We build training devices for airline training centres and need a new full flight simulator. It is a closed cabin with an airliner cockpit and an outside view, carried on a hydraulic six-jack motion platform.

1. Volume is 20 a year. This is a premium product: realism and long service come before first cost.
2. It seats two pilots side by side, an instructor and an observer, and carries 600 kg of people and loose items.
3. From level at mid-height, one axis at a time, it moves at least 1 m fore, aft and to each side, 0.75 m up and down, 20° in roll and pitch, and 30° in yaw.
4. It reaches 0.6 m/s vertically, and 0.5 g fore, aft and sideways with the crew aboard.
5. Both pilots must see a distant object in its true direction at the same time. The picture is at least 140° wide and 35° high.
6. Level and centred, the moving part fits in 9 m by 7.5 m. Nothing may rise above 11 m from the floor. The whole weighs at most 20 t without crew.
7. After a stop or a power failure it halts, then returns to boarding height within 30 s without outside power.
8. The hall gives a reinforced concrete floor, oil at 14 MPa, 400 V three-phase at 63 A, and 0.39 m³/s of cooled air through a 355 mm flexible duct. That air may warm by 15 K at most.
9. Places where people stand above a drop have guardrails to ISO 14122-3. Any access platform carries 1.5 kN.
10. Technicians reach everything that needs routine attention without a crane.
11. We have a general machine, sheet-metal and welding shop with a paint line. Outside suppliers offer castings, forgings, mouldings, composites, extrusions, printed parts, heat treatment and plating.

## Design

**A metre each way from six jacks**

The joints sit in pairs at three stations on each ring. The lower ones are at 2,450 mm radius, 320 mm to each side of their station; the upper ones are at 2,100 mm and 120 mm. Evenly spaced joints would be easier to frame, but two similar regular hexagons leave the platform free to shift with all jacks locked.

At mid-stroke a jack is 3,510 mm between pins and the joint planes are 2,928 mm apart. Heave of ±0.75 m takes the jacks from 2,914 to 4,156 mm. Surge of 1 m needs 4,136 mm and yaw of 30° needs 4,143 mm. A 1,300 mm stroke about the same middle, less a 76 mm cushion, ends at 4,084 mm and fails. I take 1,520 mm, from 2,750 to 4,270 mm, which leaves some travel for combined motions.

**Pushing 11.5 t sideways**

I estimate the deck at 10.9 t, plus 0.6 t of crew. Level, a jack averages 11,500 × 9.81 / (6 × 0.834) = 22.5 kN. Surge is worse, because the mass sits high above the joints and tips its load onto one pair. I estimate 79 kN at 0.6 g and about 70 kN at 0.5 g, to be tested.

An 80 mm bore gives 5,027 mm² × 10.5 MPa = 53 kN, which is too little. A 100 mm bore gives 82 kN with 3.5 MPa left for the servo valve, and 110 kN at stall. At 0.6 m/s it takes 283 l/min. Fully raised, that speed still lifts the deck at 0.6 / 0.891 = 0.67 m/s.

**Reversing without a bump**

Pilots feel seal friction each time a jack reverses. The piston therefore has no seal: a bronze facing runs on an oil film, 0.06 mm smaller than the bore. The rod floats in a conical bronze bearing that drains before a low-pressure seal. The price is constant leakage.

The rod is 70 mm steel with a 40 mm bore, so a position probe can run up inside it. If the full 4,270 mm were rod alone, it would buckle at 120 kN, above stall but below the 126 kN at which the relief valve opens. The stiffer barrel raises that limit; by how much is to be worked out. The barrel is honed tube, 100 by 125 mm. At 540 bar of trapped cushion oil its hoop stress is 251 MPa at the ground ends, in steel that yields at 355 MPa. Four M16 tie rods clamp it with 400 kN against an estimated 350 kN, so no weld distorts the bore.

**Joints that carry the jack's full thrust**

Each end has a pin in needle bearings, crossed with a fork in two taper roller bearings. At the fork's shoulder, 166 mm from the pin and 100 mm in diameter, 82 kN gives 139 MPa. That calls for quenched and tempered 42CrMo4, turned and milled from bar. I estimate 188 kN on the front bearing, which has a static rating of 390 kN. The housings are flame-cut slab with milled faces and bored seats; at 120 jacks a year, casting patterns gain little.

**Stopping without a brake**

At a stop, the driver boards ramp the servo valves shut, which brakes the deck at about 0.5 g. Blocking valves then isolate the servo valves. Homing valves put accumulator oil on the rod sides, and abort valves meter the full bores out. The slower jacks take 1,520 / 80 = 19 s from full stroke. The six rod sides need 36.5 l; I estimate that the three 50 l accumulators give 43 l.

**A distant view for two pairs of eyes**

The pilots sit 1,040 mm apart. A plain screen at half the 7.5 m width limit would show them the same object about 16° apart. I therefore project onto a back-lit acrylic screen and let the pilots see it in a concave mirror of 3,000 mm radius. The screen lies about 1,500 mm from the mirror along the sight lines, which is the mirror's focal length.

In 6 mm glass, the 17 m² mirror would weigh about 260 kg, high and far forward. Metallised film weighs under 1 kg and is drawn to shape by 1.7 kPa of suction. The film and its clamps must stay airtight.

The bowl behind it is four drawn aluminium gores, welded to rings and ribs. Glass fibre would need a bonded joint at each of these. One punch serves all 80 gores a year.

**Frame, cabin and skirt**

Loads rise from three pedestals through 300 mm king posts into 200 × 400 mm girders, with tie beams between the posts. These are S355 box sections, sawn and welded in a jig. The cabin and floors are aluminium, since steel skins of equal thickness weigh nearly three times as much. The skirt has 24 folded doors, each held by a lip above and two screws below.

**Oil, air and cables to a moving deck**

Each jack has pressure, return and drain hoses that arch from a corner manifold. A concertina duct rises to the tail. Inside it run a 200 mm air liner and spiral mains, data and earth cables, gripped at both ends so that nothing slides. Racks, console and crew give off 5.7 kW, which warms 0.39 m³/s by 12 K.

Servo valves, cartridge valves, bearings, seals, accumulators, seats, cockpit panels, racks and projectors are bought.

**Film last, crane seldom**

The base is grouted and anchored first. Jacks are built aside, then pinned to the foot blocks and pedestals, and the deck is lowered on. Cockpit, cabin and bowl follow. Film and screen go in after all welding and painting, under a screwed lid. Bulkhead hatches lead to the mirror, a hood hatch to the projectors, and seat hatches to the control loaders.

**Against the brief**

- Volume: suits jigs, laser cutting and a few forming tools. Cost: not costed. Long service: not shown; fatigue at the fork's 2 mm shoulder fillet and the life of the swinging bearings must be calculated.
- Seats and 600 kg: met, four seats, with the load in the jack sums.
- Travel: met clear of the cushions. The stops allow +1.19/−1.46 m surge, ±1.21 m sway, +0.88/−0.97 m heave, ±26° roll, +26/−24.7° pitch and ±36° yaw.
- Vertical speed: met if the oil flow suffices, 0.67 m/s at the slowest height. Full jack speed holds only up to an estimated 62 kN.
- 0.5 g: to be tested; about 70 kN against 82 kN.
- Picture: met by geometry, 160° by 39°, at infinity for both pilots; the film's true shape is to be tested. The glareshield hides what lies more than about 15° below the horizon, so about 33° of the height is in view straight ahead. If the buyer wants 35° there, it is a miss, and glareshield and window sill must come down.
- Plan: met, 8.1 by 6.8 m. Height: met, 9.62 m level at full stroke, and about 0.1 m more when tilted.
- Mass: estimated at 17 t, and nearer 18 t by adding up the pieces; to be weighed.
- Homing: 20 s estimated, to be tested.
- Hall supplies: current met, about 38 A even on one phase, against 63 A. Full jack speed takes 1,700 l/min of oil; the hall's flow is to be asked. The air's pressure loss, at 12 m/s in the 200 mm liner, is still to be calculated. Air rise: 12 K by calculation, to be tested.
- Guardrails: missed in part. The roof's rails have toe plates and gaps under 500 mm, but end 177 mm short of the hood. The deck rails have no toe plate and leave gaps up to 573 mm, and the landing leaves 613 mm, against 500 mm allowed. The landing's front end is guarded only to 1.0 m, against 1.1 m, and its ladder end has no gate. I had accepted this for open sides and fewer rails, but people can fall there. Before release the deck needs toe plates and closer rails, the landing closer bars, a front end of full height and a self-closing gate at the ladder, and the roof's gap at the hood must be closed. None of these changes is in the model yet: it still has the rails and gaps described here, and no toe plates on the deck or gate at the ladder.
- Landing at 1.5 kN: to be tested.
- Service: met for routine access. Renewing the film means craning off the lid, and a 60 kg projector needs a hoist. The film's life is to be asked of its maker: if renewal is routine, this is a miss, and the lid must come off in parts by hand.

design.py (build123d, millimetres) builds the pieces and their assembly, and ends with product, the parts list, where each made piece names the folder of its shop programs. Its other words: bodies: what moves as one, the first standing still; joins: how the copies of a body hold; joints: a tree, each at 0 in the pose drawn; stops: copies that meet at the end of a range; loops: pins that close a linkage; couples: gears, screws, belts and cables; springs: their two ends; cables: drawn only; order: each copy with the way it comes from, and how far; show: about six seconds of the product at work; stands: false if it is held, hung or bolted down; mounted: what a wall, door or bench holds; carries: the load of its use; yearly: how many are made in a year; spec: the ratings, loads, sizes and flows of such a product; drives: what moves each axis; tools: tool points with their payload. Part 1 of 7:

FILE: design.py
"""Full flight simulator on a hydraulic six-jack motion system. Millimetres and degrees; x forward, y to the left, z up."""

import math
from collections import namedtuple

from build123d import *


def sin(angle):
    return math.sin(math.radians(angle))


def cos(angle):
    return math.cos(math.radians(angle))


def tan(angle):
    return math.tan(math.radians(angle))


def polar(radius, angle):
    return radius * cos(angle), radius * sin(angle)


# A hole from "at" along "along". thread: its length, with d the major diameter; fit: reamed or bored; flat: no drill point; lead: the chamfer at its mouth; point: the drill's angle.
# mouth: the (diameter, depth) corners of a shaped mouth.
Drilling = namedtuple("Drilling", "at along d depth thread pitch fit flat lead point mouth", defaults=(0, 0, False, False, 0, 140, ()))
# A stock section: box, tube, rect or angle.
Section = namedtuple("Section", "kind w h wall r", defaults=(0, 0, 0))
# A sawn length along x from 0, with the mitres of its two ends.
Member = namedtuple("Member", "section length start end holes", defaults=(0, 0, ()))
# A sheet on z = 0 with folds (start, end, bends) along its sides; a bend is (angle, inside radius, straight leg).
Folded = namedtuple("Folded", "outline thickness folds rounds holes", defaults=((), ()))
# A strip that is rolled through an angle, to an outside radius.
Band = namedtuple("Band", "radius angle height thickness")
# A tube that starts along z and bends toward x.
Elbow = namedtuple("Elbow", "section first radius angle last")

X, Y, Z = Vector(1, 0, 0), Vector(0, 1, 0), Vector(0, 0, 1)
BOTH = (-1, 1)
STANDING = (Align.CENTER, Align.CENTER, Align.MIN)
HANGING = (Align.CENTER, Align.CENTER, Align.MAX)
PITCH = {3: 0.5, 5: 0.8, 6: 1, 8: 1.25, 10: 1.5, 12: 1.75, 16: 2, 24: 3}  # ISO 261 coarse
CLEAR = {3: 3.4, 5: 5.5, 6: 6.6, 8: 9, 10: 11, 12: 13.5, 16: 17.5, 24: 26}  # ISO 273 medium
CLINCH_SHANK = 8.7
PORTS = {"main": (48, 2, 22), "valve": (42, 2, 19), "large": (33, 2, 18), "medium": (22, 1.5, 14), "small": (14, 1.5, 12), "bleed": (10, 1, 8)}  # ISO 9974 ports: thread, pitch, length of the stud
PORT_BORES = {"main": 38, "large": 25, "small": 11}


def tapped(at, along, d, length, pitch=0):
    """A tapped hole for a screw that goes in by length."""
    pitch = pitch or PITCH[d]
    return Drilling(at, along, d, length + 5 * pitch, length + 2 * pitch, pitch)


def clinched(at, along):
    """The hole for an M6 self-clinching nut."""
    return Drilling(at, along, CLINCH_SHANK, 10)


def port(at, along, size, run_out=0):
    d, pitch, stud = PORTS[size]
    return tapped(at, along, d, stud + run_out, pitch)._replace(flat=True)


# A two-port cartridge cavity to ISO 7789: its thread, the diameter and depth of its O-ring's recess, the depths of its side port and its step, and the bore that the nose seals in.
Cavity = namedtuple("Cavity", "size recess side step nose depth")
RECESS_ANGLE, NOSE_LEAD_ANGLE = 15, 20


def recess_mouth(form):
    (top, depth), thread_d = form.recess, PORTS[form.size][0]
    foot = top - 2 * depth * tan(RECESS_ANGLE)
    return (top, 0), (foot, depth), (thread_d, depth + (foot - thread_d) / 2)


def cavity(at, along, form):
    upper = port(at, along, form.size)._replace(depth=form.step, mouth=recess_mouth(form))
    lead = (upper.d - upper.pitch - form.nose) / 2 - 0.1
    return [upper, Drilling(Vector(at) + along * form.step, along, form.nose, form.depth - form.step, fit=True, flat=True, mouth=((form.nose + 2 * lead, 0), (form.nose, lead / tan(NOSE_LEAD_ANGLE))))]


# ---- Motion system
LOWER_RADIUS, LOWER_SPREAD, LOWER_HEIGHT = 2450, 320, 340  # lower joints: from the centre, to each side of the station, above the floor
UPPER_RADIUS, UPPER_SPREAD, UPPER_DROP = 2100, 120, 197  # upper joints: the same, and below the belly
LOWER_STATIONS, UPPER_STATIONS = (0, 120, 240), (60, 180, 300)
JACKS = [(0, 1, 60), (120, -1, 60), (120, 1, 180), (240, -1, 180), (240, 1, 300), (0, -1, 300)]  # lower station, its side, upper station
CLOSED, STROKE, CUSHION = 2750, 1520, 76  # closed, the jacks keep the belly off the base and its hoses in every corner of the strokes
BORE, ROD_D, PRESSURE, RELIEF_PRESSURE, JACK_SPEED = 100, 70, 14, 16, 600  # MPa and mm/s
VALVE_DROP = 3.5  # MPa that the servo valve keeps in hand at the rated push
PUSH, STALL = (round(p * math.pi * BORE**2 / 4, -3) for p in (PRESSURE - VALVE_DROP, PRESSURE))  # N; a jack holds up to 26 kN level at mid-stroke, 79 kN at 0.6 g of surge, and 70 kN in the worst corner of the strokes
POSE_SHIFT, POSE_ROLL, POSE_PITCH, POSE_YAW = (-20, 50, 3170), -2, 15, 1

# ---- Swivel joint, the same at both ends of each jack: origin where the axes cross, z into the housing, y along the pin
FORK_X, FORK_Y, FORK_BACK, FORK_BAR, FORK_FLATS = 96, 124, 140, 120, 125
FORK_SLOT, FORK_THROAT, FORK_CORNER = 64.4, 105, 16
HOUSING_FRONT, HOUSING_LENGTH, HOUSING_THROAT = 148, 200, 134  # the throat clears the cages, and leaves a lip of each cup to drive it out by
TAPER_BORE, TAPER_OD, TAPER_T, TAPER_B, TAPER_CW = 100, 150, 39, 39, 32.5  # taper roller bearing 33020, 390 kN static: the front one carries 188 kN at the rated push
TAPER_ROLLER, TAPER_ANGLE, TAPER_LEAN, TAPER_APEX = 12, 10.9, 9.95, -335
TAPER_SEAT, SEAL_LAND, SEAL_WIDTH = TAPER_OD - 0.05, 115, 12  # the cups' seat is P7
FORK_SHOULDER = HOUSING_FRONT + 18
SEAT_DEPTH = FORK_SHOULDER + TAPER_T - HOUSING_FRONT
HOUSING_BACK = HOUSING_FRONT + HOUSING_LENGTH
NUT_THREAD, NUT_PITCH, NUT_OD, NUT_WIDTH, NUT_SCREWS_R = 95, 2, 125, 25, 54  # lock nut KMD 19: its locking screws lie along the axis, under the cover
NUT_FACE = HOUSING_BACK - 1 - NUT_WIDTH
SEAT_DEPTHS = (SEAT_DEPTH, HOUSING_BACK - NUT_FACE + TAPER_T)  # front and back
FORK_SEAT, FORK_SLIDE = TAPER_BORE + 0.025, TAPER_BORE + 0.01  # m5 for the front cone, which goes on warm; j6 for the rear one, which the nut pushes up to its preload
FORK_STEP, FORK_SEAT_END, FORK_END = FORK_SHOULDER + TAPER_B, NUT_FACE - 7, HOUSING_BACK - 1
RELIEF = 5  # width of thread reliefs
COVER_D, COVER_T, COVER_NIPPLE = 192, 6, (0, 68)
COVER_HOLES = [tapped((*COVER_NIPPLE, COVER_T), -Z, 6, COVER_T)]
COVER_SCREWS = [polar(87, 45 + 90 * k) for k in range(4)]
PIN_D, PIN_PLAY, PIN_HEAD_D, PIN_HEAD, PIN_FILLET, PIN_LENGTH = 50, 0.01, 88, 6, 0.8, FORK_Y + 8
PIN_KEEPER = 36  # a screw through the head keeps the pin from turning
PIN_HOLES = [Drilling((0, -PIN_KEEPER, PIN_HEAD), -Z, CLEAR[8], PIN_HEAD + 3), tapped((0, 0, PIN_HEAD), -Z, 6, 6)._replace(depth=PIN_HEAD + FORK_Y / 2 + 1),
             Drilling((0, PIN_D / 2, -FORK_Y / 2), -Y, 4, PIN_D / 2)]  # grease comes out between the two needle bearings
CIRCLIP_GROOVE, CIRCLIP_SLOT, CIRCLIP_T = 47, 2.15, 2  # DIN 471, 50 x 2
CIRCLIP_AT = FORK_Y + 0.2
NEEDLE_OD, NEEDLE_WIDTH, NEEDLE_GRIP, PIN_SEAL_T = 58, 20, 0.02, 4  # HN5020 in an N6 bore, and seal G 50 x 58 x 4
THRUST_OD, THRUST_T = 74, 2
EYE_D, EYE_WIDTH, EYE_FLATS, EYE_SHOULDER = 96, 60, 125, 230
EYE_NOTCH, EYE_NOTCH_X = (85, 200), 27  # on its inner side, so that the jack swings to 44 degrees from the swivel's axis
ROPE_Z = 195
STUD_D, STUD_PITCH, STUD_LENGTH, STUD_RING, STUD_CORD, STUD_RING_SEAT = 48, 2, 55, 44, 3, 50
FORK_HOLES = [Drilling((0, FORK_Y / 2, 0), -Y, PIN_D, FORK_Y, fit=True, flat=True, lead=1), tapped((0, FORK_Y / 2, PIN_KEEPER), -Y, 8, 10)]
EYE_HOLES = [Drilling((0, EYE_WIDTH / 2, 0), -Y, NEEDLE_OD - NEEDLE_GRIP, EYE_WIDTH, fit=True, flat=True, lead=1)]
ROPE_HOLES = [tapped((-EYE_D / 2, 0, ROPE_Z), X, 16, 27)]  # for the safety rope's eye bolt; in the lower eye, for lifting the jack
BLEED_AT = Vector(0, EYE_D / 2 - 2, 208)  # the hollow rod is bled through the upper eye; the lower eye's hole drains the probe's room
BLEED_HOLES = [Drilling((0, EYE_D / 2, BLEED_AT.Z), -Y, 20, 2, flat=True), port(BLEED_AT, -Y, "bleed"), Drilling(BLEED_AT, -Y, 6, BLEED_AT.Y),
               Drilling((0, 0, EYE_SHOULDER + STUD_LENGTH), -Z, 8, EYE_SHOULDER + STUD_LENGTH - BLEED_AT.Z + 2)]

# ---- Bearing blocks: origin in the front face, y away from the mounting face
Block = namedtuple("Block", "axes half_width foot crown corner ear bolt_x bolt_z")
PAD_TOP, SEAT_FACE = 50, -37
FOOT_BLOCK = Block((0,), 110, LOWER_HEIGHT - PAD_TOP, 190, 15, 185, 150, (40, 160))
PEDESTAL = Block((-UPPER_SPREAD, UPPER_SPREAD), 217, UPPER_DROP + SEAT_FACE, 97, 96, 295, 257, (35, 100, 165))
EAR_T, DOWEL_D, DOWEL_LENGTH, DOWEL_X = 40, 16, 36, 60


def block_holes(block):
    holes = [Drilling((s * block.bolt_x, -block.foot, z), Y, CLEAR[24], EAR_T + 9) for s in BOTH for z in block.bolt_z]
    holes += [Drilling((s * DOWEL_X, -block.foot, HOUSING_LENGTH / 2), Y, DOWEL_D, 24, fit=True, flat=True, lead=1) for s in BOTH]
    for x in block.axes:
        for z, along, depth in zip((0, HOUSING_LENGTH), (Z, -Z), SEAT_DEPTHS):
            holes.append(Drilling((x, 0, z), along, TAPER_SEAT, depth, fit=True, flat=True, lead=1))
        holes += [tapped((x + u, v, HOUSING_LENGTH), -Z, 8, 10)._replace(depth=92) for u, v in COVER_SCREWS]
        holes += [Drilling((x + u, v, 0), Z, 8, HOUSING_LENGTH - 90) for u, v in COVER_SCREWS]  # they run through, to hold the block on the mill
    return holes


# ---- Jack: origin on the lower pin, z up the jack, y along the pin, x toward the valves
CASING = Section("box", 220, 150, 4, 9)
CAP_TOP, HEAD_TOP = 470, 2230
PISTON_LENGTH, PISTON_PLAY, PISTON_CORE, PISTON_COLLAR, FACING_PLAY = 70, 0.8, 94, 6, 0.06  # no seal: a bronze facing runs in the bore on an oil film
BARREL_OD, BARREL_SOCKET = 125, 10
BARREL_SEAT, SEAT_PLAY, BARREL_LEAD = 124.4, 0.04, (0.45, 3)  # the barrel's ground ends centre the cap and the head
BORE_FOOT = CAP_TOP - BARREL_SOCKET
HEAD_FOOT = BORE_FOOT + PISTON_LENGTH + STROKE - BARREL_SOCKET
# Cushion spigots below and above the piston. Their gap closes from 0.25 to 0.1 a side, of which the fits take up to 0.08. It brakes a runaway from 0.7 to 0.15 m/s at 1.1 g,
# with 250 bar in the trapped oil, and 430 in the worst corner of the strokes; the cylinder is built for 540
SPIGOT_D, SLEEVE_D, CUSHION_BAR = 70, 74, 540
CUSHION_GAPS = ((0, 1), (4, 0.25), (40, 0.1), (CUSHION, 0.1))  # from the tip, and the gap there
GLAND_D, GLAND_LENGTH, GLAND_FLANGE_D, GLAND_FLANGE_T, GLAND_PLAY = 100, 80, 144, 14, 0.05
GLAND_NOSE_D, GLAND_STEP = 96, 36  # stepped, so that the inner O-ring goes past the leak drilling untouched
ROD_WALL, ROD_PLAY = 15, 0.06
ROD_NECK_D, ROD_NECK, ROD_LEAD, ROD_FLATS, ROD_FLAT_LENGTH = 69.1, 17, 6, 60, 15  # the spanner flats lie in a neck, which takes the seals' fitting sleeve
ROD_LENGTH = CLOSED - EYE_SHOULDER - BORE_FOOT - PISTON_LENGTH - CUSHION
ROD_SEAL_OD, ROD_SEAL_H, LIP_GRIP, WIPER_OD, WIPER_H, WIPER_LIP, WIPER_LAND = 85, 10, 1, 78, 5, 2, 75  # the wiper's housing is ISO 6195 A
Groove = namedtuple("Groove", "z width d")  # from z up by width, with its floor at d
SEAL_GROOVE, WIPER_GROOVE, LEAK_GROOVE = Groove(-9, 11, ROD_SEAL_OD), Groove(6, WIPER_H, WIPER_OD), Groove(-28, 8, 76)
FACING_GROOVES = [Groove(z, 2, 98) for z in (20, 36, 52)]  # they even out the pressure round the piston
GLAND_LEAK_RING, GLAND_RINGS = Groove(-29, 10, 94), (Groove(-15, 4.8, 94.4), Groove(-68, 4.8, 90.4))
CORD, BARREL_RING, RING_GROOVE_W, RING_GROOVE_DEPTH = 3.5, 110, 5, 2.7
RING_GROOVE_D = BARREL_RING + 2 * CORD
PROBE_SEAT, PROBE_WEB, PROBE_D, PROBE_LENGTH, PROBE_WAY = 345, 20, 10, 1640, 20
MAGNET_OD, MAGNET_ID, MAGNET_T, MAGNET_SEAT, MAGNET_SINK = 33, 13.5, 8, 33.1, 13
# The probe slides in an acetal bush behind the magnet, which it never touches, and its tip in a phenolic liner in the rod
GUIDE_D, GUIDE_SEAT, GUIDE_BORE, GUIDE_LENGTH, GUIDE_RECESS = 25, 25.1, 10.4, 30, 3
GUIDE_HOLES = [Drilling((*polar(8.25, 90 * k), GUIDE_LENGTH), -Z, 2.5, GUIDE_LENGTH - GUIDE_RECESS + 1) for k in range(4)]  # oil passes to and from the hollow rod
END_PLAY = 0.3  # of the liner and the oil pipes
ROD_LINER, ROD_LINER_LENGTH = Section("tube", 39, wall=9.5), ROD_LENGTH - 2 * STUD_LENGTH - END_PLAY
VALVE_PORTS, VALVE_BOLTS, VALVE_PIN = 50.8, (73, 85.7), 19.1  # ISO 10372-06-05-0-92: port circle, bolts along A to B and along P to T, and the locating pin from A toward P
FEED_AT, DRAIN_AT, PIPE_SOCKET = (86, VALVE_PORTS / 2), (86, -42), 20
PIPE_LENGTH = HEAD_FOOT - CAP_TOP + 2 * PIPE_SOCKET - END_PLAY
FEED_PIPE, DRAIN_PIPE, PIPE_LEAD = Section("tube", 25, wall=2.5), Section("tube", 12, wall=1.5), (0.45, 2)
PIPES = {"Feed": (FEED_AT, FEED_PIPE), "Drain": (DRAIN_AT, DRAIN_PIPE)}
PIPE_GROOVE_AT, PIPE_GROOVE_W, PIPE_GROOVE_DEPTH = 6, 3.3, 2  # each end of a pipe is sealed by an O-ring in its socket
BARREL_LENGTH = HEAD_FOOT - CAP_TOP + 2 * BARREL_SOCKET
GASKET_T, GASKET_SQUEEZE = 4, 0.7  # the head presses the casing onto a rubber gasket, and two dowels place each of its ends
CASING_FOOT = CAP_TOP + GASKET_T - GASKET_SQUEEZE
CASING_DOWELS = [(CASING.wall + DOWEL_D / 2 + 0.5 - CASING.w / 2, s * (CASING.h / 2 - CASING.wall - DOWEL_D / 2 - 0.5)) for s in BOTH]
HEAD_DOWELS = [(s * CASING_DOWELS[0][0], s * CASING_DOWELS[0][1]) for s in BOTH]
JACK_CASING = Member(CASING, HEAD_FOOT - CASING_FOOT)
PORT_A, PORT_B, PASSAGE, SMALL_CORD, PORT_RING = 430, 385, 18, 2.5, 22  # A leads to the rod side, B to the full bore
# Four tie rods M16, grade 10.9, clamp the barrel between cap and head with 100 kN each; 540 bar in a cushion pull with 350 kN in all
TIE_RODS, TIE_ROD_LENGTH, TIE_ROD_SINK = [(u * 66, v * 58) for u in BOTH for v in BOTH], 1810, 24
GLAND_SCREWS = [polar(62, 90 * k) for k in range(4)]
MANIFOLD_T, MANIFOLD_FOOT, MANIFOLD_TOP = 125, 340, 735
MANIFOLD_BOLTS = [(v * 59, z) for v in BOTH for z in (360, 450)]
FACE, FLANK = CASING.w / 2, CASING.h / 2 - 2  # the face that carries the valve manifold, and the manifold's half width
VALVE_Z, GALLERY_X, MAINS_X, SPLITTER_Z, SPLITTER_SCREWS = 575, 30, 66, 385, 42
SOLENOID_CAVITY = Cavity("medium", (23.8, 2.4), 22.5, 28.5, 19, 40)  # ISO 7789-22-01-0-07
RELIEF_CAVITY = Cavity("large", (35.4, 3.1), 30.5, 39, 29, 52)  # ISO 7789-33-01-0-07
BLOCKING_CAVITY = Cavity("valve", (44.4, 3.1), 33.5, 44, 38, 58)  # ISO 7789-42-01-0-07
HOSE_Y, HOSE_P, HOSE_T, SPILL_Z = FLANK - BLOCKING_CAVITY.side, VALVE_Z - 85, VALVE_Z + 85, MANIFOLD_TOP - RELIEF_CAVITY.side
SOLENOID_FACE, SPOT_FACE_D, BYPASS_D = MANIFOLD_T - 5, 42, 10
BYPASS_X = SOLENOID_FACE - SOLENOID_CAVITY.side
PROBE_HEAD, PROBE_LEAD_Z, PROBE_SOCKET, PROBE_SOCKET_HEIGHT = 25, 300, (20, 1.5, 10), 18  # the lead's contact insert passes the drilling, and snaps into the socket
PORT_P, PORT_T = VALVE_Z - VALVE_PORTS / 2, VALVE_Z + VALVE_PORTS / 2
FEED_Z, LEAK_Z = HEAD_FOOT + 97, HEAD_TOP + LEAK_GROOVE.z + LEAK_GROOVE.width / 2
FEED_ROOM = Groove(HEAD_FOOT + BARREL_SOCKET + CUSHION, HEAD_TOP - GLAND_LENGTH - 1 - HEAD_FOOT - BARREL_SOCKET - CUSHION, 90)  # round the rod, between cushion and gland
CAP_HOLES = [
    Drilling((0, 0, EYE_SHOULDER), Z, STUD_D, PROBE_SEAT - EYE_SHOULDER, STUD_LENGTH + 4, STUD_PITCH, flat=True),
    Drilling((0, 0, CAP_TOP), -Z, BARREL_SEAT + SEAT_PLAY, BARREL_SOCKET, flat=True, lead=1),
    Drilling((0, 0, BORE_FOOT), -Z, SPIGOT_D, BORE_FOOT - PROBE_SEAT - PROBE_WEB, fit=True, flat=True, lead=1),
    tapped((0, 0, PROBE_SEAT + PROBE_WEB), -Z, 18, PROBE_WEB, 1.5),  # the probe's port, M18 x 1.5
    tapped((FACE, 0, PROBE_LEAD_Z), -X, PROBE_SOCKET[0], PROBE_SOCKET[2], PROBE_SOCKET[1])._replace(depth=FACE - 15),
    Drilling((FACE, -VALVE_PORTS / 2, PORT_B), -X, PASSAGE, FACE),
    Drilling((FACE, FEED_AT[1], PORT_A), -X, PASSAGE, FACE - FEED_AT[0] + 5),
    Drilling((FACE, DRAIN_AT[1], PORT_A), -X, 6, FACE - DRAIN_AT[0] + 3),
    Drilling((*FEED_AT, CAP_TOP), -Z, 25.1, PIPE_SOCKET, flat=True, lead=0.5),
    Drilling((*FEED_AT, CAP_TOP), -Z, 20, CAP_TOP - PORT_A + 5),
    Drilling((*DRAIN_AT, CAP_TOP), -Z, 12.1, PIPE_SOCKET, flat=True, lead=0.5),
    Drilling((*DRAIN_AT, CAP_TOP), -Z, 8, CAP_TOP - PORT_A + 5),
    *[tapped((FACE, y, z), -X, 12, 15) for y, z in MANIFOLD_BOLTS],
    *[tapped((x, y, CAP_TOP), -Z, 16, TIE_ROD_SINK) for x, y in TIE_RODS],
    *[Drilling((x, y, CAP_TOP), -Z, DOWEL_D, DOWEL_LENGTH / 2 + 2, fit=True, lead=0.5) for x, y in CASING_DOWELS],
]
HEAD_HOLES = [
    Drilling((0, 0, HEAD_FOOT), Z, BARREL_SEAT + SEAT_PLAY, BARREL_SOCKET, flat=True, lead=1),
    Drilling((0, 0, HEAD_TOP), -Z, GLAND_D, GLAND_STEP + 2, fit=True, flat=True, lead=1),
    Drilling((0, 0, HEAD_TOP - GLAND_STEP - 2), -Z, GLAND_NOSE_D, GLAND_LENGTH - GLAND_STEP + 3, fit=True, flat=True, lead=1),
    Drilling((0, 0, FEED_ROOM.z + FEED_ROOM.width), -Z, FEED_ROOM.d, FEED_ROOM.width, flat=True),
    Drilling((0, 0, HEAD_FOOT + BARREL_SOCKET), Z, SLEEVE_D, CUSHION + 1, fit=True, flat=True, lead=1),
    Drilling((*FEED_AT, HEAD_FOOT), Z, 25.1, PIPE_SOCKET, flat=True, lead=0.5),
    Drilling((*FEED_AT, HEAD_FOOT), Z, 20, FEED_Z - HEAD_FOOT + 5),
    Drilling((*DRAIN_AT, HEAD_FOOT), Z, 12.1, PIPE_SOCKET, flat=True, lead=0.5),
    Drilling((*DRAIN_AT, HEAD_FOOT), Z, 10, 116),
    Drilling((*DRAIN_AT, HEAD_TOP), -Z, 8, 75),
    port((*DRAIN_AT, HEAD_TOP), -Z, "small"),  # bleed
    port((FACE, FEED_AT[1], FEED_Z), -X, "medium"),
    Drilling((FACE, FEED_AT[1], FEED_Z), -X, PASSAGE, FACE - 15),
    port((FACE, DRAIN_AT[1], LEAK_Z), -X, "small"),
    Drilling((FACE, DRAIN_AT[1], LEAK_Z), -X, 8, FACE - 20),
    *[Drilling((x, y, HEAD_TOP), -Z, CLEAR[16], HEAD_TOP - HEAD_FOOT) for x, y in TIE_RODS],
    *[tapped((x, y, HEAD_TOP), -Z, 10, 16) for x, y in GLAND_SCREWS],
    *[Drilling((x, y, HEAD_FOOT), Z, DOWEL_D, DOWEL_LENGTH / 2 + 2, fit=True, lead=0.5) for x, y in HEAD_DOWELS],
]
HEAD_BLEEDS = [((0, s * CASING.h / 2, FEED_Z), -s * Y) for s in BOTH]  # the rod side is bled at whichever flank lies higher
HEAD_BLEED_HOLES = [hole for at, along in HEAD_BLEEDS for hole in (port(at, along, "bleed")._replace(flat=False, point=118), Drilling(at, along, 5, 35))]
GLAND_HOLES = [*[Drilling((x, y, GLAND_FLANGE_T), -Z, CLEAR[10], GLAND_FLANGE_T) for x, y in GLAND_SCREWS], Drilling((GLAND_LEAK_RING.d / 2, 0, LEAK_Z - HEAD_TOP), -X, 5, 14)]
ROD_ENDS = (((0, 0, 0), Z), ((0, 0, ROD_LENGTH), -Z))
ROD_HOLES = [*[tapped(at, along, STUD_D, STUD_LENGTH, STUD_PITCH) for at, along in ROD_ENDS],
             *[Drilling(at, along, STUD_RING_SEAT, RELIEF, point=118) for at, along in ROD_ENDS]]  # the rod is full of oil: an O-ring seals each stud
PISTON_HOLES = [Drilling((s * 25, 0, -CUSHION), Z, 8, 10) for s in BOTH]  # for a pin spanner
MANIFOLD_MIDDLE = (MANIFOLD_TOP - MANIFOLD_FOOT) / 2 + 2
MAINS = ((-1, HOSE_P, PORT_P, MANIFOLD_FOOT), (1, HOSE_T, PORT_T, MANIFOLD_TOP))  # pressure and return: the side and height of the hose, the servo valve's port, and the end that the riser is drilled from
SPILL_WAY = [((GALLERY_X, FLANK, SPILL_Z), -Y, FLANK + VALVE_PORTS / 2), ((MANIFOLD_T, HOSE_Y, SPILL_Z), -X, MANIFOLD_T - GALLERY_X - 3),
             ((MAINS_X, HOSE_Y, MANIFOLD_TOP), -Z, MANIFOLD_TOP - HOSE_T)]  # from the relief valves' side ports to the return hose
MANIFOLD_HOLES = [  # x from the face on the end cap
    *[port((GALLERY_X, s * VALVE_PORTS / 2, MANIFOLD_FOOT), Z, "medium") for s in BOTH],
    *[hole for s in BOTH for hole in cavity((GALLERY_X, s * VALVE_PORTS / 2, MANIFOLD_TOP), -Z, RELIEF_CAVITY)],  # a relief valve on each chamber
    *[Drilling((GALLERY_X, s * VALVE_PORTS / 2, z), along, PASSAGE, MANIFOLD_MIDDLE) for s in BOTH for z, along in ((MANIFOLD_FOOT, Z), (MANIFOLD_TOP, -Z))],  # B and A
    *[Drilling((0, s * VALVE_PORTS / 2, z), X, 17, GALLERY_X) for s, z in ((-1, PORT_B), (1, PORT_A))],
    *[Drilling((0, s * VALVE_PORTS / 2, z), X, PORT_RING + 2 * SMALL_CORD, 1.9, flat=True) for s, z in ((-1, PORT_B), (1, PORT_A))],
    Drilling((0, DRAIN_AT[1], PORT_A), X, 12 + 2 * SMALL_CORD, 1.9, flat=True),
    *[Drilling((MANIFOLD_T, s * VALVE_PORTS / 2, VALVE_Z), -X, 16, MANIFOLD_T - GALLERY_X) for s in BOTH],
    *[hole for s, hose, valve, end in MAINS for hole in (
        # Each hose reaches the servo valve only through a blocking valve
        port((MANIFOLD_T, s * HOSE_Y, hose), -X, "large")._replace(depth=MANIFOLD_T - BYPASS_X + BYPASS_D / 2 + 0.5), Drilling((MANIFOLD_T, s * HOSE_Y, hose), -X, 20, MANIFOLD_T - MAINS_X),
        *cavity((MAINS_X, s * FLANK, hose), -s * Y, BLOCKING_CAVITY), Drilling((MAINS_X, s * FLANK, hose), -s * Y, 24, FLANK + 2),
        port((MAINS_X, 0, end), -s * Z, "medium"), Drilling((MAINS_X, 0, end), -s * Z, 20, abs(end - valve) + 4, point=118), Drilling((MANIFOLD_T, 0, valve), -X, 16, MANIFOLD_T - MAINS_X),
        # The homing valve lies between the pressure hose and A, the abort valve between B and the return hose
        Drilling((MANIFOLD_T, -s * VALVE_PORTS / 2, hose), -X, SPOT_FACE_D, MANIFOLD_T - SOLENOID_FACE, flat=True), *cavity((SOLENOID_FACE, -s * VALVE_PORTS / 2, hose), -X, SOLENOID_CAVITY),
        port((BYPASS_X, -s * FLANK, hose), s * Y, "small"), Drilling((BYPASS_X, -s * FLANK, hose), s * Y, BYPASS_D, FLANK + HOSE_Y - 10),
        Drilling((SOLENOID_FACE, -s * VALVE_PORTS / 2, hose), -X, 12, SOLENOID_FACE - GALLERY_X))],
    *[hole for at, along, reach in SPILL_WAY for hole in (port(at, along, "medium"), Drilling(at, along, 16, reach))],
    Drilling((MANIFOLD_T, VALVE_PORTS / 2, VALVE_Z - VALVE_PIN), -X, 8, 8),
    port((MANIFOLD_T, DRAIN_AT[1], PORT_A), -X, "small"),
    *[Drilling((x, DRAIN_AT[1], PORT_A), along, 6, MANIFOLD_T / 2 + 2) for x, along in ((0, X), (MANIFOLD_T, -X))],
    *[Drilling((MANIFOLD_T, y, z), -X, CLEAR[12], MANIFOLD_T) for y, z in MANIFOLD_BOLTS],
    *[tapped((MANIFOLD_T, u * VALVE_BOLTS[0] / 2, VALVE_Z + v * VALVE_BOLTS[1] / 2), -X, 10, 13) for u in BOTH for v in BOTH],
    *[tapped((MANIFOLD_T, s * SPLITTER_SCREWS, SPLITTER_Z), -X, 8, 10) for s in BOTH],
]

# ---- Base. A station's x runs outward from the centre; a side's x runs outward too, square to its beam
PAD_T, PAD_INNER, PAD_OUTER, PAD_EDGE = 30, 1950, 3200, 1850
SOLE_SIZE, SOLE_AT = (450, 450, PAD_TOP - PAD_T), (1825, 1975)
SOLE_BOLTS, BED_BOLTS = ([(x, s * y) for s in BOTH for x, y in half] for half in (((2560, 560), (2440, 560)), ((2030, 170), (2250, 400), (2900, 90))))  # into plates that are grouted to the floor
PAD_BOLTS, WASHER_T = SOLE_BOLTS + BED_BOLTS, 3
SOLE_ANCHORS, BED_ANCHORS = ([(x, s * y) for s in BOTH for x, y in half] for half in (((2500, 630),), ((2150, 290), (2330, 230), (2500, 330))))
PAD_ANCHORS = SOLE_ANCHORS + BED_ANCHORS  # M24, through the pad into the foundation; the plates hold them in place while they are grouted
BASE_BOX, BASE_BEAM_X, BASE_BEAM_LENGTH = Section("box", 400, 100, 8, 12), 1580, 3400
BASE_TOP = PAD_TOP + BASE_BOX.h
SLEEPERS, SLEEPER_INNER, SLEEPER_OUTER = (-370, 640), 920, 1800
TREADS, TREAD = (20, 640), (370, 470, 3)
ACCUMULATOR_D, ACCUMULATOR_LENGTH, ACCUMULATOR_AT = 230, 1600, (1100, 250, 240)
SADDLE_T, CLAMP_SCREWS = 20, 145
MAIN_PIPE_D, MAIN_PIPE_AT, MAIN_PIPE_LENGTH = 90, (1325, 190), 2300
# A jack at full speed takes 283 l/min. A corner's two jacks have DN38 ways, at 8 m/s, and each corner's return leaves the hub by an outlet of its own.
Gallery = namedtuple("Gallery", "x z y top end inlet inlets")  # its place in the block, its top ports' place along it, the sizes of its top, end and side ports, and the side ports' places
Manifold = namedtuple("Manifold", "size bolts galleries")
FLOOR_MANIFOLD_X = 3090
FLOOR_MANIFOLD = Manifold((180, 560, 124), [(-24, s * 80) for s in BOTH], {
    "pressure": Gallery(-48, 38, 215, "large", "large", "main", (40,)), "return": Gallery(0, 84, 130, "large", "large", "main", (-40,)), "drain": Gallery(52, 61, 235, "small", "large", "small", (105,))})
HUB_MANIFOLD = Manifold((240, 560, 140), [(-25, s * 165) for s in BOTH], {  # the leak oil leaves by an end port
    "pressure": Gallery(-60, 36, 215, "main", "main", "main", (-190, 190)), "return": Gallery(10, 86, 130, "main", "main", "main", (-110, 0, 110)), "drain": Gallery(85, 70, 235, "small", "large", "small", ())})
HOSE_D = {"main": 60, "large": 52, "small": 34}
HOSE_ARCH, HOSE_LEAD = (120, 730), 220  # a jack's hoses are 1150 to 1350 long, for its whole swing: they rise aside of their ports, and run straight into the valve manifold


def manifold_holes(manifold):
    depth, length, height = manifold.size
    holes = [Drilling((x, y, height), -Z, CLEAR[12], height) for x, y in manifold.bolts]
    for way in manifold.galleries.values():
        mouths = [((-depth / 2, y, way.z), X, way.inlet, depth / 2 + way.x) for y in way.inlets]
        mouths += [((way.x, s * length / 2, way.z), -s * Y, way.end, length / 2 + 1) for s in BOTH]
        mouths += [((way.x, s * way.y, height), -Z, way.top, height - way.z) for s in BOTH]
        for at, along, size, reach in mouths:
            holes += [port(at, along, size)._replace(flat=along == X, point=118), Drilling(at, along, PORT_BORES[size] - 2 * abs(along.Z) * (size != "small"), reach, flat=size == "main" and along == X)]
    return holes


BOX_SIZE, BOX_T, BOX_AT = (240, 500, 110), 2.5, (1590, -1020)  # the valve drivers' box
BOX_SCREWS, LID_SCREWS, BOX_GLANDS = [(0, s * 190) for s in BOTH], [(u * 136, v * 200) for u in BOTH for v in BOTH], [(-60, -1), (70, -1), (70, 1), (5, -1)]
BOX_GLAND_Z = 60
BASE_STOP_AT, STOP_BOX_SCREWS = (1600, -400), 50  # on the rear beam
BOARD, BOARD_HOLES, STANDOFF = (100, 160, 1.6), [(u * 45, v * 75) for u in BOTH for v in BOTH], 10  # Eurocard
BOARD_SUPPLY_X, BOARD_LOOM_X = -18, 22  # the stop loop has a plug and a cable of its own, at the end opposite the supply
TRUNK, TRUNK_X = Member(Section("box", 300, 280, 3, 12), 2000), -560
HUB_PLATE, HUB_ANCHORS = (400, 760), [(140, s * 320) for s in BOTH]  # under the distributor, in the middle of the base
RETURN_VESSEL_D, RETURN_VESSEL_LEAN, RETURN_VESSEL_AT = 240, 42, (1470, 1500)
DUCT_D, DUCT_WIRE, DUCT_PITCH, DUCT_FOOT, DUCT_BEND, DUCT_RUN = 355, 18, 150, (-2420, -70), 230, 1600

# ---- Deck: origin in the belly's underside, in the middle of the upper joints
DOOR_PITCH, SIDE_DOORS, END_DOORS, SEAM = 800, 7, 5, 8
SIDE_FORE = 3050
SIDE_AFT = SIDE_FORE - SIDE_DOORS * DOOR_PITCH
BELLY_HALF, END_HALF, SIDE_LEAN, NOSE_LEAN = 2280, 1900, 29, 41
END_PITCH = 2 * END_HALF / END_DOORS
SKIN, DOOR_FOOT, SKIRT_TOP, FLOOR, FLOOR_T = 3, 30, 1060, 1200, 10
DOOR_LIP, DOOR_FLANGE, LATCH_HEIGHTS, LATCH_T = 26, 20, (70, 145), 20
LATCH_PLATE = (50, 150, 2)
FACET_T, RIB_T, RIB_SETBACK = 2, 6, 14
SILL, JOIST, FASCIA = Section("box", 80, 80, 4, 8), Section("box", 80, 100, 6, 10), Section("rect", 10, 130)
GIRDER, TIE, KING = Section("box", 200, 400, 6, 16), Section("box", 120, 400, 6, 16), Section("box", 300, 300, 12, 18)
SILL_TOP, JOIST_TOP = SKIN + SILL.h, FLOOR - FLOOR_T
JOIST_FOOT = JOIST_TOP - JOIST.h
SEAT_RADIUS, SEAT_D, SEAT_T = 1800, 760, SKIN - SEAT_FACE
GIRDER_Y = SEAT_RADIUS * sin(60)
SIDE_SEAMS = [SIDE_AFT + k * DOOR_PITCH for k in range(SIDE_DOORS + 1)]
END_SEAMS = [-END_HALF + k * END_PITCH for k in range(END_DOORS + 1)]
JOISTS = [min(max(x, SIDE_AFT + JOIST.w / 2), SIDE_FORE - JOIST.w / 2) for x in SIDE_SEAMS]
OUTRIGGERS = [min(max(y, JOIST.w / 2 - END_HALF), END_HALF - JOIST.w / 2) for y in END_SEAMS]
CROSS_BEAMS, HATCH_HALF, HATCH_SCREWS, STRIP_SCREWS, SCREW_ROW = (-2350, -130, 1150, 2985), 1700, (100, 985, 1180, 1650), 2000, 22
HATCH_SEAM = 1130  # it parts each fore hatch lengthwise
TAIL_SLOT, TAIL_DRAINS = (-2525, 1450, -2505, 2150), [(-2810, y, 30) for y in (1350, 1500, 1650)]  # a vent and drain holes in each corner of the tail
TAPPED_SILL, SILL_SCREWS = SILL._replace(wall=6), (-1500, -500, 500, 1500)
MID_BEAMS = (-1240, 2070)  # they halve the span of the long hatches
FLOOR_SEAMS, FLOOR_SCREW_Y, NOSE_SCREW = [JOISTS[k] for k in (1, 3, 5, 7)], (-2550, -1050, 1050, 2550), 1200
DRAIN_HOLES = [(2650, 1065, 70), (1945, 1070, 70), (1260, 1030, 60), (860, 1055, 70), (2870, 1530, 50), (2785, 1410, 36), (2770, 1620, 30), (2550, 1640, 30), (2940, 1390, 30), (-320, 1090, 60)]
LAMP_AT, BEACON_AT, VENT_AT, ROPE_EYES = (2880, 985), (-570, 1510), (-1440, 1160), [(-60, s * 340) for s in BOTH]
LAMP_SCREWS, BEACON_SCREWS, VENT_SCREWS, SERVICE_AT = 215, 85, 230, (375, 175)
RISER_D, RISER_DROP, RISER_TOP, RISER_Y = 300, 330, 200, 110
# The duct is a sleeve. The air has a liner of its own in it, and round the liner lie three spiral cables, which stretch with it
# A steel plate with glands grips them at each end, so that nothing slides: one plate closes the riser, the other stands on a leg in the elbow's mouth.
SPIRALS = {"Mains": (28, -15), "Data": (20, -165), "Earth": (10, -90)}  # each cable's diameter, and its gland's bearing
SPIRAL_R, SPIRAL_TAILS = 148, (130, 110)
GLAND_PLATE_T, GLAND_CIRCLE_R, LINER_AT, SPIRAL_GLAND, SPIRAL_GLAND_HEIGHT = 10, 120, (0, 30), (40, 1.5, 9), 40
DUCT_LEG, DUCT_LEG_AT, DUCT_SOLE = Section("tube", 42, wall=4), polar(128, -128), (200, 10)


def corners(z):
    """The deck's outline at height z, anticlockwise from the right side's aft end."""
    half = BELLY_HALF + z * tan(SIDE_LEAN)
    nose, tail = SIDE_FORE + (half - END_HALF) * tan(NOSE_LEAN) / tan(SIDE_LEAN), SIDE_AFT - (half - END_HALF)
    plan = [(SIDE_AFT, -half), (SIDE_FORE, -half), (nose, -END_HALF), (nose, END_HALF), (SIDE_FORE, half), (SIDE_AFT, half), (tail, END_HALF), (tail, -END_HALF)]
    return [Vector(x, y, z) for x, y in plan]


EDGES = {"Side": (0, 4), "Bow": (1, 3), "Nose": (2,), "Stern": (7, 5), "Tail": (6,)}  # sides of the outline: right, then left
BELLY, RIM = corners(SKIN), corners(SKIRT_TOP)
RISER_X = BELLY[6].X + SILL.w + RISER_D / 2

# ---- Display: a spherical bowl about an upright axis
DOME_X, DOME_Z, DOME_R, DOME_FOOT, DOME_TOP, DOME_T = 570, 3700, 3450, 1570, 3630, 4
GORE, GORES, WELD_GAP = 40, (-60, -20, 20, 60), 0.1
DOME_END = GORES[-1] + GORE / 2
SHOULDER, ROOF_SLOPE, CROWN_R = 120, 18, 300
PLINTH_R, RING_T, RING_INNER = 2560, 10, 1880
# The screen is a sphere about the mirror's centre, 1500 from the mirror along every sight line: its focal length.
# From an eye 2600 high the view runs from 21 degrees down to 18 up, and as far round as the bowl
MIRROR_R, MIRROR_Z, FILM_T, HEM, MIRROR_RIBS = 3000, 3850, 0.8, 60, (-GORE / 3, 0, GORE / 3)
SCREEN_R, SCREEN_FOOT, SCREEN_TOP, SCREEN_T, SCREEN_DECK_R = 1730, 3130, 4280, 5, 1630
SCREEN_SEAM, CEMENT_GAP, SCREEN_END = 900, 0.15, 270
SCREEN_CLEATS, CLEAT_HEIGHTS, SCREEN_HOLE = range(-78, 79, 26), (SCREEN_FOOT + 40, 3700, 4190), 14  # round its foot, and up each end; the holes let the acrylic grow
STAYS, STAY_SPREAD, STAY_HEIGHT, STAY_FOOT_R, STAY_FOOT_Y = (-67, -41, -18, 18, 41, 67), 6, 1970, 3010, 30
STAY_TUBE, KNUCKLE_D, KNUCKLE_H = Section("tube", 32, wall=3), 60, 45
BRACES = {"Upper": (3430, 3300, 3550), "Lower": (3360, 3100, 2600)}  # from the cabin's corner to each end of the bowl: the height there, and the radius and height here
CHEEK_R, NOSE_COVER_HEIGHT = 2620, 2540


def sphere_radius(radius, centre, z):
    return math.sqrt(radius**2 - (z - centre) ** 2)


DOME_RIM = sphere_radius(DOME_R, DOME_Z, DOME_TOP)


def roof_height(r):
    return DOME_TOP + SHOULDER / cos(ROOF_SLOPE) + (DOME_RIM - SHOULDER - r) * tan(ROOF_SLOPE)


# ---- Cabin and projector hood
CABIN_AFT, HOOD_AFT, CABIN_HALF, ROOF, HOOD_TOP, WALL_SEAM, HOOD_SEAM = -2700, -280, 2250, 4080, 5050, -1550, 3400
STUD, PLATE, ROOF_BEAM, PURLIN = Section("box", 60, 60, 4, 5), Section("rect", 120, 6), Section("box", 60, 200, 4, 5), Section("box", 100, 100, 4, 5)
STUD_Y = CABIN_HALF - SKIN - STUD.w / 2
CABIN_STUDS, HOOD_STUDS = (CABIN_AFT + STUD.w / 2, WALL_SEAM), (HOOD_AFT + STUD.w / 2, DOME_X - SKIN - STUD.w / 2)
DOORWAY, DOOR_T = (900, 2050), 40
LOUVRE, LOUVRE_AT, SMALL_LOUVRE, SMALL_LOUVRE_AT, LOUVRE_RIM = (1650, 1150), (-625, 2490), (500, 680), (-2350, 1770), 30
TRAP_DEPTH, TRAP_SKIRT = 90, 180  # behind each louvre a hood, open below, lets the air out and no light in
BULKHEAD_HATCH, BULKHEAD_HATCH_AT = (700, 1500), (1560, 2100)  # the way in to mirror, screen and loudspeakers
FOOT_T, LUG_T = 6, 3  # feet that are screwed to a floor or roof; the flanges of light fittings
CABLE_WAY = 120  # bushed holes in floors, bulkhead and roof
EARTH_LEAD, BASE_EARTH, FRAME_EARTH, FLOOR_EARTH = (36, 0, 5), (1560, -650), (-60, -230), (-2420, 1220)  # a lug's barrel; the earth screws on a base beam, a seat plate and the floor

# ---- Cockpit
COCKPIT_X, COCKPIT_R, COCKPIT_FLOOR, COCKPIT_WAIST, COCKPIT_ARCH = 900, 1150, 1410, 2100, 60
COCKPIT_TOP = COCKPIT_WAIST + COCKPIT_R * sin(COCKPIT_ARCH)
COCKPIT_AFT = HOOD_AFT + 10
NOSE_GORE, NOSE_GORES = 60, (-60, 0, 60)  # a post in the middle of each: a pilot's view is clear for 20 degrees to each side of straight ahead
WINDOW_SILL, WINDOW_HEAD, WINDOW_POST = 2200, 2930, 60
HOOP_TUBE, HOOP_ANGLE = Section("tube", 40, wall=3), 58
HOOP_R = COCKPIT_R - SKIN - HOOP_TUBE.w / 2 - WELD_GAP
BEARER_ANGLE, BEARER_Y, BEARER_LENGTH, BEARER_SCREWS = Section("angle", 100, 200, FOOT_T), (200, 950), 1800, (200, 700, 1100, 1600)
PILOT_X, PILOT_Y, COLUMN_X, PEDAL_X, LEVER_PITCH = DOME_X + 150, 520, 1150, 1500, 200  # the eyes lie abeam the display's axis, and the pedals 1010 from the seat's corner
PILOTS = {"right": -PILOT_Y, "left": PILOT_Y}
LEVERS = {f"{seat} {axis}": (x, y + k * LEVER_PITCH) for seat, y in PILOTS.items() for axis, x, k in (("pitch", COLUMN_X, 0), ("roll", COLUMN_X, 1), ("rudder", PEDAL_X, -1))}  # under the floor
SEAT_TRAVEL, SEAT_COLUMN, TRACK_Y, TRACK_PLAY = (-500, 30), (320, 300), 100, 0.2  # a seat slides back to let its sitter in
TRACK_WEB, TRACK_HEAD, TRACK_HEIGHT, TRACK_STOP, TRACK_FEET, TRACK_SPAN = 16, (36, 10), 30, 15, (-560, 150), 300
TRACK_SCREWS = [(x, s * TRACK_SPAN) for x in TRACK_FEET for s in BOTH]
SEAT_HATCH, SEAT_WELL = (-720, -340, 350, 340), (-640, -310, 310, 310)  # each pilot's seat stands on a hatch over its three control loaders
SEAT_HATCH_SCREWS = [(x, s * 300) for x in (-690, 330) for s in BOTH]
CENTRE_CONSOLE, CENTRE_CONSOLE_X, CONSOLE_RECESS, CONSOLE_STOP = (340, 600, 520), 1070, 60, 220
COCKPIT_WAY, ACCELEROMETER_AT = (CENTRE_CONSOLE_X, 0), (0, 0)  # the cockpit's loom rises into the console

# ---- Air. 0.39 m3/s take the 5.7 kW of racks, console and crew away with a rise of 12 K. A distributor under the floor shares it among eight hoses:
# six blow up through the racks, and two into the cockpit, at 2.2 m/s. It leaves by the louvres
AIR_HOSE_D, BRANCH_D, SPIGOT_LENGTH = 200, 100, 60
RACK_X, RACK_Y = (-1000, -1630, -2260), 1815
DIFFUSERS, RACK_INLETS = [(170, 0), (480, 0)], [(x + 150, s * RACK_Y) for s in BOTH for x in RACK_X]  # between the joists
DISTRIBUTOR, DISTRIBUTOR_AT, DISTRIBUTOR_RIM, INLET_DROP, OUTLET_DROP, OUTLET_PITCH = (400, 500, 400), (-550, 0), 30, 270, 330, 130
DISTRIBUTOR_SCREWS = [(u * (DISTRIBUTOR[0] + DISTRIBUTOR_RIM) / 2, v * (DISTRIBUTOR[1] + DISTRIBUTOR_RIM) / 2) for u in BOTH for v in BOTH]
DIFFUSER_WAYS, RACK_WAYS = [(x, y, AIR_HOSE_D + 4) for x, y in DIFFUSERS], [(x, y, BRANCH_D + 4) for x, y in RACK_INLETS]
FLOOR_WAYS = {"cables": (-2300, 1280, CABLE_WAY), "gate": (-3450, 470, 20)}

# ---- Ladder, landing and guardrails
RAIL_TUBE, RAIL_POST, RAIL_HEIGHTS, POST_HEIGHT = Section("tube", 34, wall=3), Section("box", 60, 60, 3, 6), (590, 1150), 1190
RAIL_Y, RAIL_POSTS, GATE_HALF, POST_WAY = 2835, [JOISTS[k] for k in (4, 2, 0)], OUTRIGGERS[3], 84  # every post stands on a joist
STERN_RUN = RAIL_Y - OUTRIGGERS[-1]
RAIL_TAIL = RAIL_POSTS[-1] - STERN_RUN
DECK_POSTS = [*[(x, RAIL_Y) for x in RAIL_POSTS], (RAIL_TAIL, OUTRIGGERS[-1]), (RAIL_TAIL, GATE_HALF)]
ROOF_RAIL_X, ROOF_RAIL_Y, ROOF_ENTRY = (-1100, -2250), 1500, 610  # the roof's rail leads from the landing past the fan, and round the working lane to the hood
ROOF_POSTS = [(ROOF_RAIL_X[0], -ROOF_RAIL_Y - ROOF_ENTRY), (ROOF_RAIL_X[0], -ROOF_RAIL_Y), *[(ROOF_RAIL_X[1], k * ROOF_RAIL_Y) for k in (-1, 0, 1)], (ROOF_RAIL_X[0], ROOF_RAIL_Y), (ROOF_RAIL_X[0] + ROOF_ENTRY, ROOF_RAIL_Y)]
ROOF_RAIL_HEIGHTS, TOE_PLATE, TOE_GAP = (615, 1140), Section("rect", 5, 100), 10  # ISO 14122-3: no gap over 500
LADDER_LEAN, LADDER_Y, LADDER_WIDTH, RUNG_PITCH, RUNGS = 14, -2510, 390, 272, 8
STILE = Section("box", 30, 100, 3, 4)
LANDING_AFT, LANDING_FORE, LANDING_Y, LANDING_Z, LANDING_KICK, LANDING_T, LANDING_RAIL = -960, -280, -2745, 3650, 350, 5, 5280
LANDING_POST, LANDING_BEACON, BEACON_WAY = Section("box", 50, 130, 3, 6), (-880, -2500), (-800, 3610, 20)
HANDRAIL_OFFSET, HANDRAIL_OUT, HANDRAIL_SPAN, HANDRAIL_ARMS = 450, 132, (1300, 3830), (1330, 1900, 2470)
CLEAT, HANDRAIL_CLEAT_Z, LANDING_BARS = Section("rect", 40, 40), 4950, (LANDING_RAIL - 50, LANDING_RAIL - 650)

# ================================================================ Features that many pieces share


def place(origin, z=Z, x=X):
    return Plane(origin=origin, x_dir=x, z_dir=z).location


def spun(angle):
    return Rot(0, 0, angle)


def drill(holes):
    """Cuts the holes out of the part that is being built."""
    for hole in holes:
        core = (hole.d - hole.pitch) / 2
        mouth = hole.mouth or [*([(hole.d + 2 * hole.lead, 0)] if hole.lead else []), (hole.d, hole.lead)]
        outline = [(0, 0), *[(d / 2, depth) for d, depth in mouth]]
        if hole.thread:
            outline += [(hole.d / 2, hole.thread), (core, hole.thread)]
        outline += [(core, hole.depth), (0, hole.depth + (0 if hole.flat else core / tan(hole.point / 2)))]
        axis = Plane(origin=hole.at, z_dir=hole.along)
        with BuildSketch(Plane(origin=hole.at, x_dir=axis.x_dir, z_dir=-axis.y_dir)) as half:
            Polygon(*outline, align=None)
        revolve(half.sketch, Axis(hole.at, hole.along), mode=Mode.SUBTRACT)


def anticlockwise(points):
    points = [tuple(p)[:2] for p in points]
    area = sum(a[0] * b[1] - a[1] * b[0] for a, b in zip(points, points[1:] + points[:1]))
    return points if area > 0 else points[::-1]


def half_section(points):
    """The sketch to revolve about z, from (r, z) corners; (r, z, radius) is reached by an arc, anticlockwise if the radius is positive."""
    with BuildSketch(Plane.XZ) as half:
        with BuildLine():
            for a, b in zip(points, [*points[1:], points[0]]):
                if len(b) == 3:
                    RadiusArc(a[:2], b[:2], -b[2])
                else:
                    Line(a[:2], b)
        make_face()
    return half.sketch


def groove_section(groove, face_d):
    return half_section([(groove.d / 2, groove.z), (face_d / 2, groove.z), (face_d / 2, groove.z + groove.width), (groove.d / 2, groove.z + groove.width)])


def member(stock):
    """A sawn length of a stock section."""
    kind, w, h, wall, r = stock.section
    spare = 2 * w
    with BuildPart() as piece:
        with BuildSketch(Plane.YZ.offset(-spare)):
            if kind == "tube":
                Circle(w / 2)
                Circle(w / 2 - wall, mode=Mode.SUBTRACT)
            elif kind == "angle":
                Polygon((0, 0), (w, 0), (w, wall), (wall, wall), (wall, h), (0, h), align=None)
            elif kind == "box":
                RectangleRounded(w, h, r)
                RectangleRounded(w - 2 * wall, h - 2 * wall, r - wall, mode=Mode.SUBTRACT)
            else:
                Rectangle(w, h)
        extrude(amount=stock.length + 2 * spare)
        with BuildSketch():
            Polygon((-w * tan(stock.start), -w), (stock.length - w * tan(stock.end), -w), (stock.length + w * tan(stock.end), w), (w * tan(stock.start), w), align=None)
        extrude(amount=w + h, both=True, mode=Mode.INTERSECT)
        drill(stock.holes)
    return piece.part


def rectangle(x0, y0, x1, y1):
    return [(x0, y0), (x1, y0), (x1, y1), (x0, y1)]


def plate(outline, thickness, rounds=(), windows=(), holes=(), corner=0):
    """A flat plate on z = 0, with cut round holes (x, y, d), cut windows and drilled holes."""
    with BuildPart() as piece:
        with BuildSketch() as flat:
            Polygon(*anticlockwise(outline), align=None)
            if corner:
                fillet(flat.vertices(), corner)
            for x, y, d in rounds:
                with Locations((x, y)):
                    Circle(d / 2, mode=Mode.SUBTRACT)
            for window in windows:
                Polygon(*anticlockwise(window), align=None, mode=Mode.SUBTRACT)
        extrude(amount=thickness)
        drill(holes)
    return piece.part


def bent_section(plane, thickness, bends):
    """The section of a sheet that leaves the plane's origin along x and goes through bends (angle, inside radius, straight leg); a positive angle turns toward y."""
    with BuildSketch(plane) as section:
        at, heading = Vector(0, 0), 0
        for angle, radius, leg in bends:
            under = radius + thickness if angle > 0 else -radius
            centre = at + Vector(*polar(under, heading + 90))
            outer, inner = ([centre + Vector(*polar(r, heading - 90 + angle * k / 2)) for k in range(3)] for r in (under, under - thickness))
            heading += angle
            run = Vector(*polar(leg, heading))
            with BuildLine():
                ThreePointArc(*outer)
                Polyline(outer[2], *([outer[2] + run, inner[2] + run] if leg else []), inner[2])
                ThreePointArc(*inner[::-1])
                Line(inner[0], outer[0])
            make_face()
            at = outer[2] + run
    return section.sketch


def folded(sheet):
    with BuildPart() as piece:
        add(plate(sheet.outline, sheet.thickness, sheet.rounds))
        for start, end, bends in sheet.folds:  # start to end runs anticlockwise round the flat
            side = Vector(*end) - Vector(*start)
            extrude(bent_section(Plane(origin=start, x_dir=side.cross(Z), z_dir=-side), sheet.thickness, bends), amount=side.length, dir=side.normalized())
        drill(sheet.holes)
    return piece.part


def rolled(band):
    with BuildPart() as piece:
        extrude(bent_section(Plane.XZ, band.thickness, [(band.angle, band.radius - band.thickness, 0)]), amount=band.height, dir=Y)
    return piece.part


def gore(profile, angle):
    """A segment of a shell of revolution, about the x-z plane, with a weld gap at each side."""
    with BuildPart() as piece:
        revolve(half_section(profile).rotate(Axis.Z, -angle / 2), Axis.Z, angle)
        for s in BOTH:
            inward = Vector(sin(angle / 2), -s * cos(angle / 2))
            split(bisect_by=Plane(origin=inward * WELD_GAP, z_dir=inward))
    return piece.part


def zone(radius, centre, foot, top, thickness):
    """The profile of a spherical shell between two plates, with a weld gap at each."""
    inner, foot, top = radius - thickness, foot + WELD_GAP, top - WELD_GAP
    return [(sphere_radius(radius, centre, foot), foot), (sphere_radius(radius, centre, top), top, radius), (sphere_radius(inner, centre, top), top), (sphere_radius(inner, centre, foot), foot, -inner)]


def sector(inner, outer, angle, thickness, rounds=(), holes=()):
    """A flat ring sector about the x axis."""
    half = angle / 2 - math.degrees(WELD_GAP / 2 / outer)
    with BuildPart() as piece:
        with BuildSketch():
            Circle(outer)
            Circle(inner, mode=Mode.SUBTRACT)
            Polygon((0, 0), polar(2 * outer, -half), (2 * outer, 0), polar(2 * outer, half), align=None, mode=Mode.INTERSECT)
            for x, y, d in rounds:
                with Locations((x, y)):
                    Circle(d / 2, mode=Mode.SUBTRACT)
        extrude(amount=thickness)
        drill(holes)
    return piece.part


def hexagon(across_flats, z=0):
    with BuildSketch(Plane.XY.offset(z)) as sketch:
        RegularPolygon(across_flats / 2, 6, major_radius=False)
    return sketch.sketch


def lugs(half_span, width=40, d=CLEAR[8]):
    """The sketch of a bought unit's mounting foot, with a screw hole at each end of y."""
    with BuildSketch() as sketch:
        RectangleRounded(width, 2 * half_span + 24, 5)
        with Locations((0, -half_span), (0, half_span)):
            Circle(d / 2, mode=Mode.SUBTRACT)
    return sketch.sketch


# ================================================================ Standard parts


def socket_screw(d, length):  # ISO 4762
    head, key = {8: (13, 6), 10: (16, 8), 12: (18, 10), 16: (24, 14)}[d]
    with BuildPart() as screw:
        revolve(half_section([(0, -length), (d / 2 - 0.6, -length), (d / 2, 0.6 - length), (d / 2, 0), (head / 2, 0), (head / 2, 0.9 * d), (head / 2 - 0.09 * d, d), (0, d)]), Axis.Z)
        extrude(hexagon(key, d), amount=-0.55 * d, mode=Mode.SUBTRACT)
    return screw.part


def button_screw(d, length):  # ISO 7380
    head, height, key = {6: (10.5, 3.3, 4), 8: (14, 4.4, 5)}[d]
    with BuildPart() as screw:
        revolve(half_section([(0, -length), (d / 2 - 0.6, -length), (d / 2, 0.6 - length), (d / 2, 0), (head / 2, 0), (head / 2, 0.15 * height), (0.45 * head, 0.4 * height), (0.24 * head, height), (0, height)]), Axis.Z)
        extrude(hexagon(key, height), amount=-0.6 * height, mode=Mode.SUBTRACT)
    return screw.part


def o_ring(bore, cord):  # its cord is drawn with the flats that the groove presses on it
    with BuildPart() as ring:
        with BuildSketch(Plane.XZ), Locations(((bore + cord) / 2, 0)):
            RegularPolygon(cord / 2, 8, major_radius=False, rotation=22.5)
        revolve(axis=Axis.Z)
    return ring.part


def washer(bore, outside, height):
    with BuildPart() as ring:
        Cylinder(outside / 2, height, align=STANDING)
        Cylinder(bore / 2, height, align=STANDING, mode=Mode.SUBTRACT)
    return ring.part


def plug(size):  # DIN 908
    d, _, stud = PORTS[size]
    with BuildPart() as piece:
        Cylinder(d / 2, stud, align=HANGING)
        Cylinder(d / 2 + 3, 4, align=STANDING)
        extrude(hexagon(round(0.45 * d), 4), amount=-8, mode=Mode.SUBTRACT)
    return piece.part


FITTING_REACH, ELBOW_RISE = 150, 42
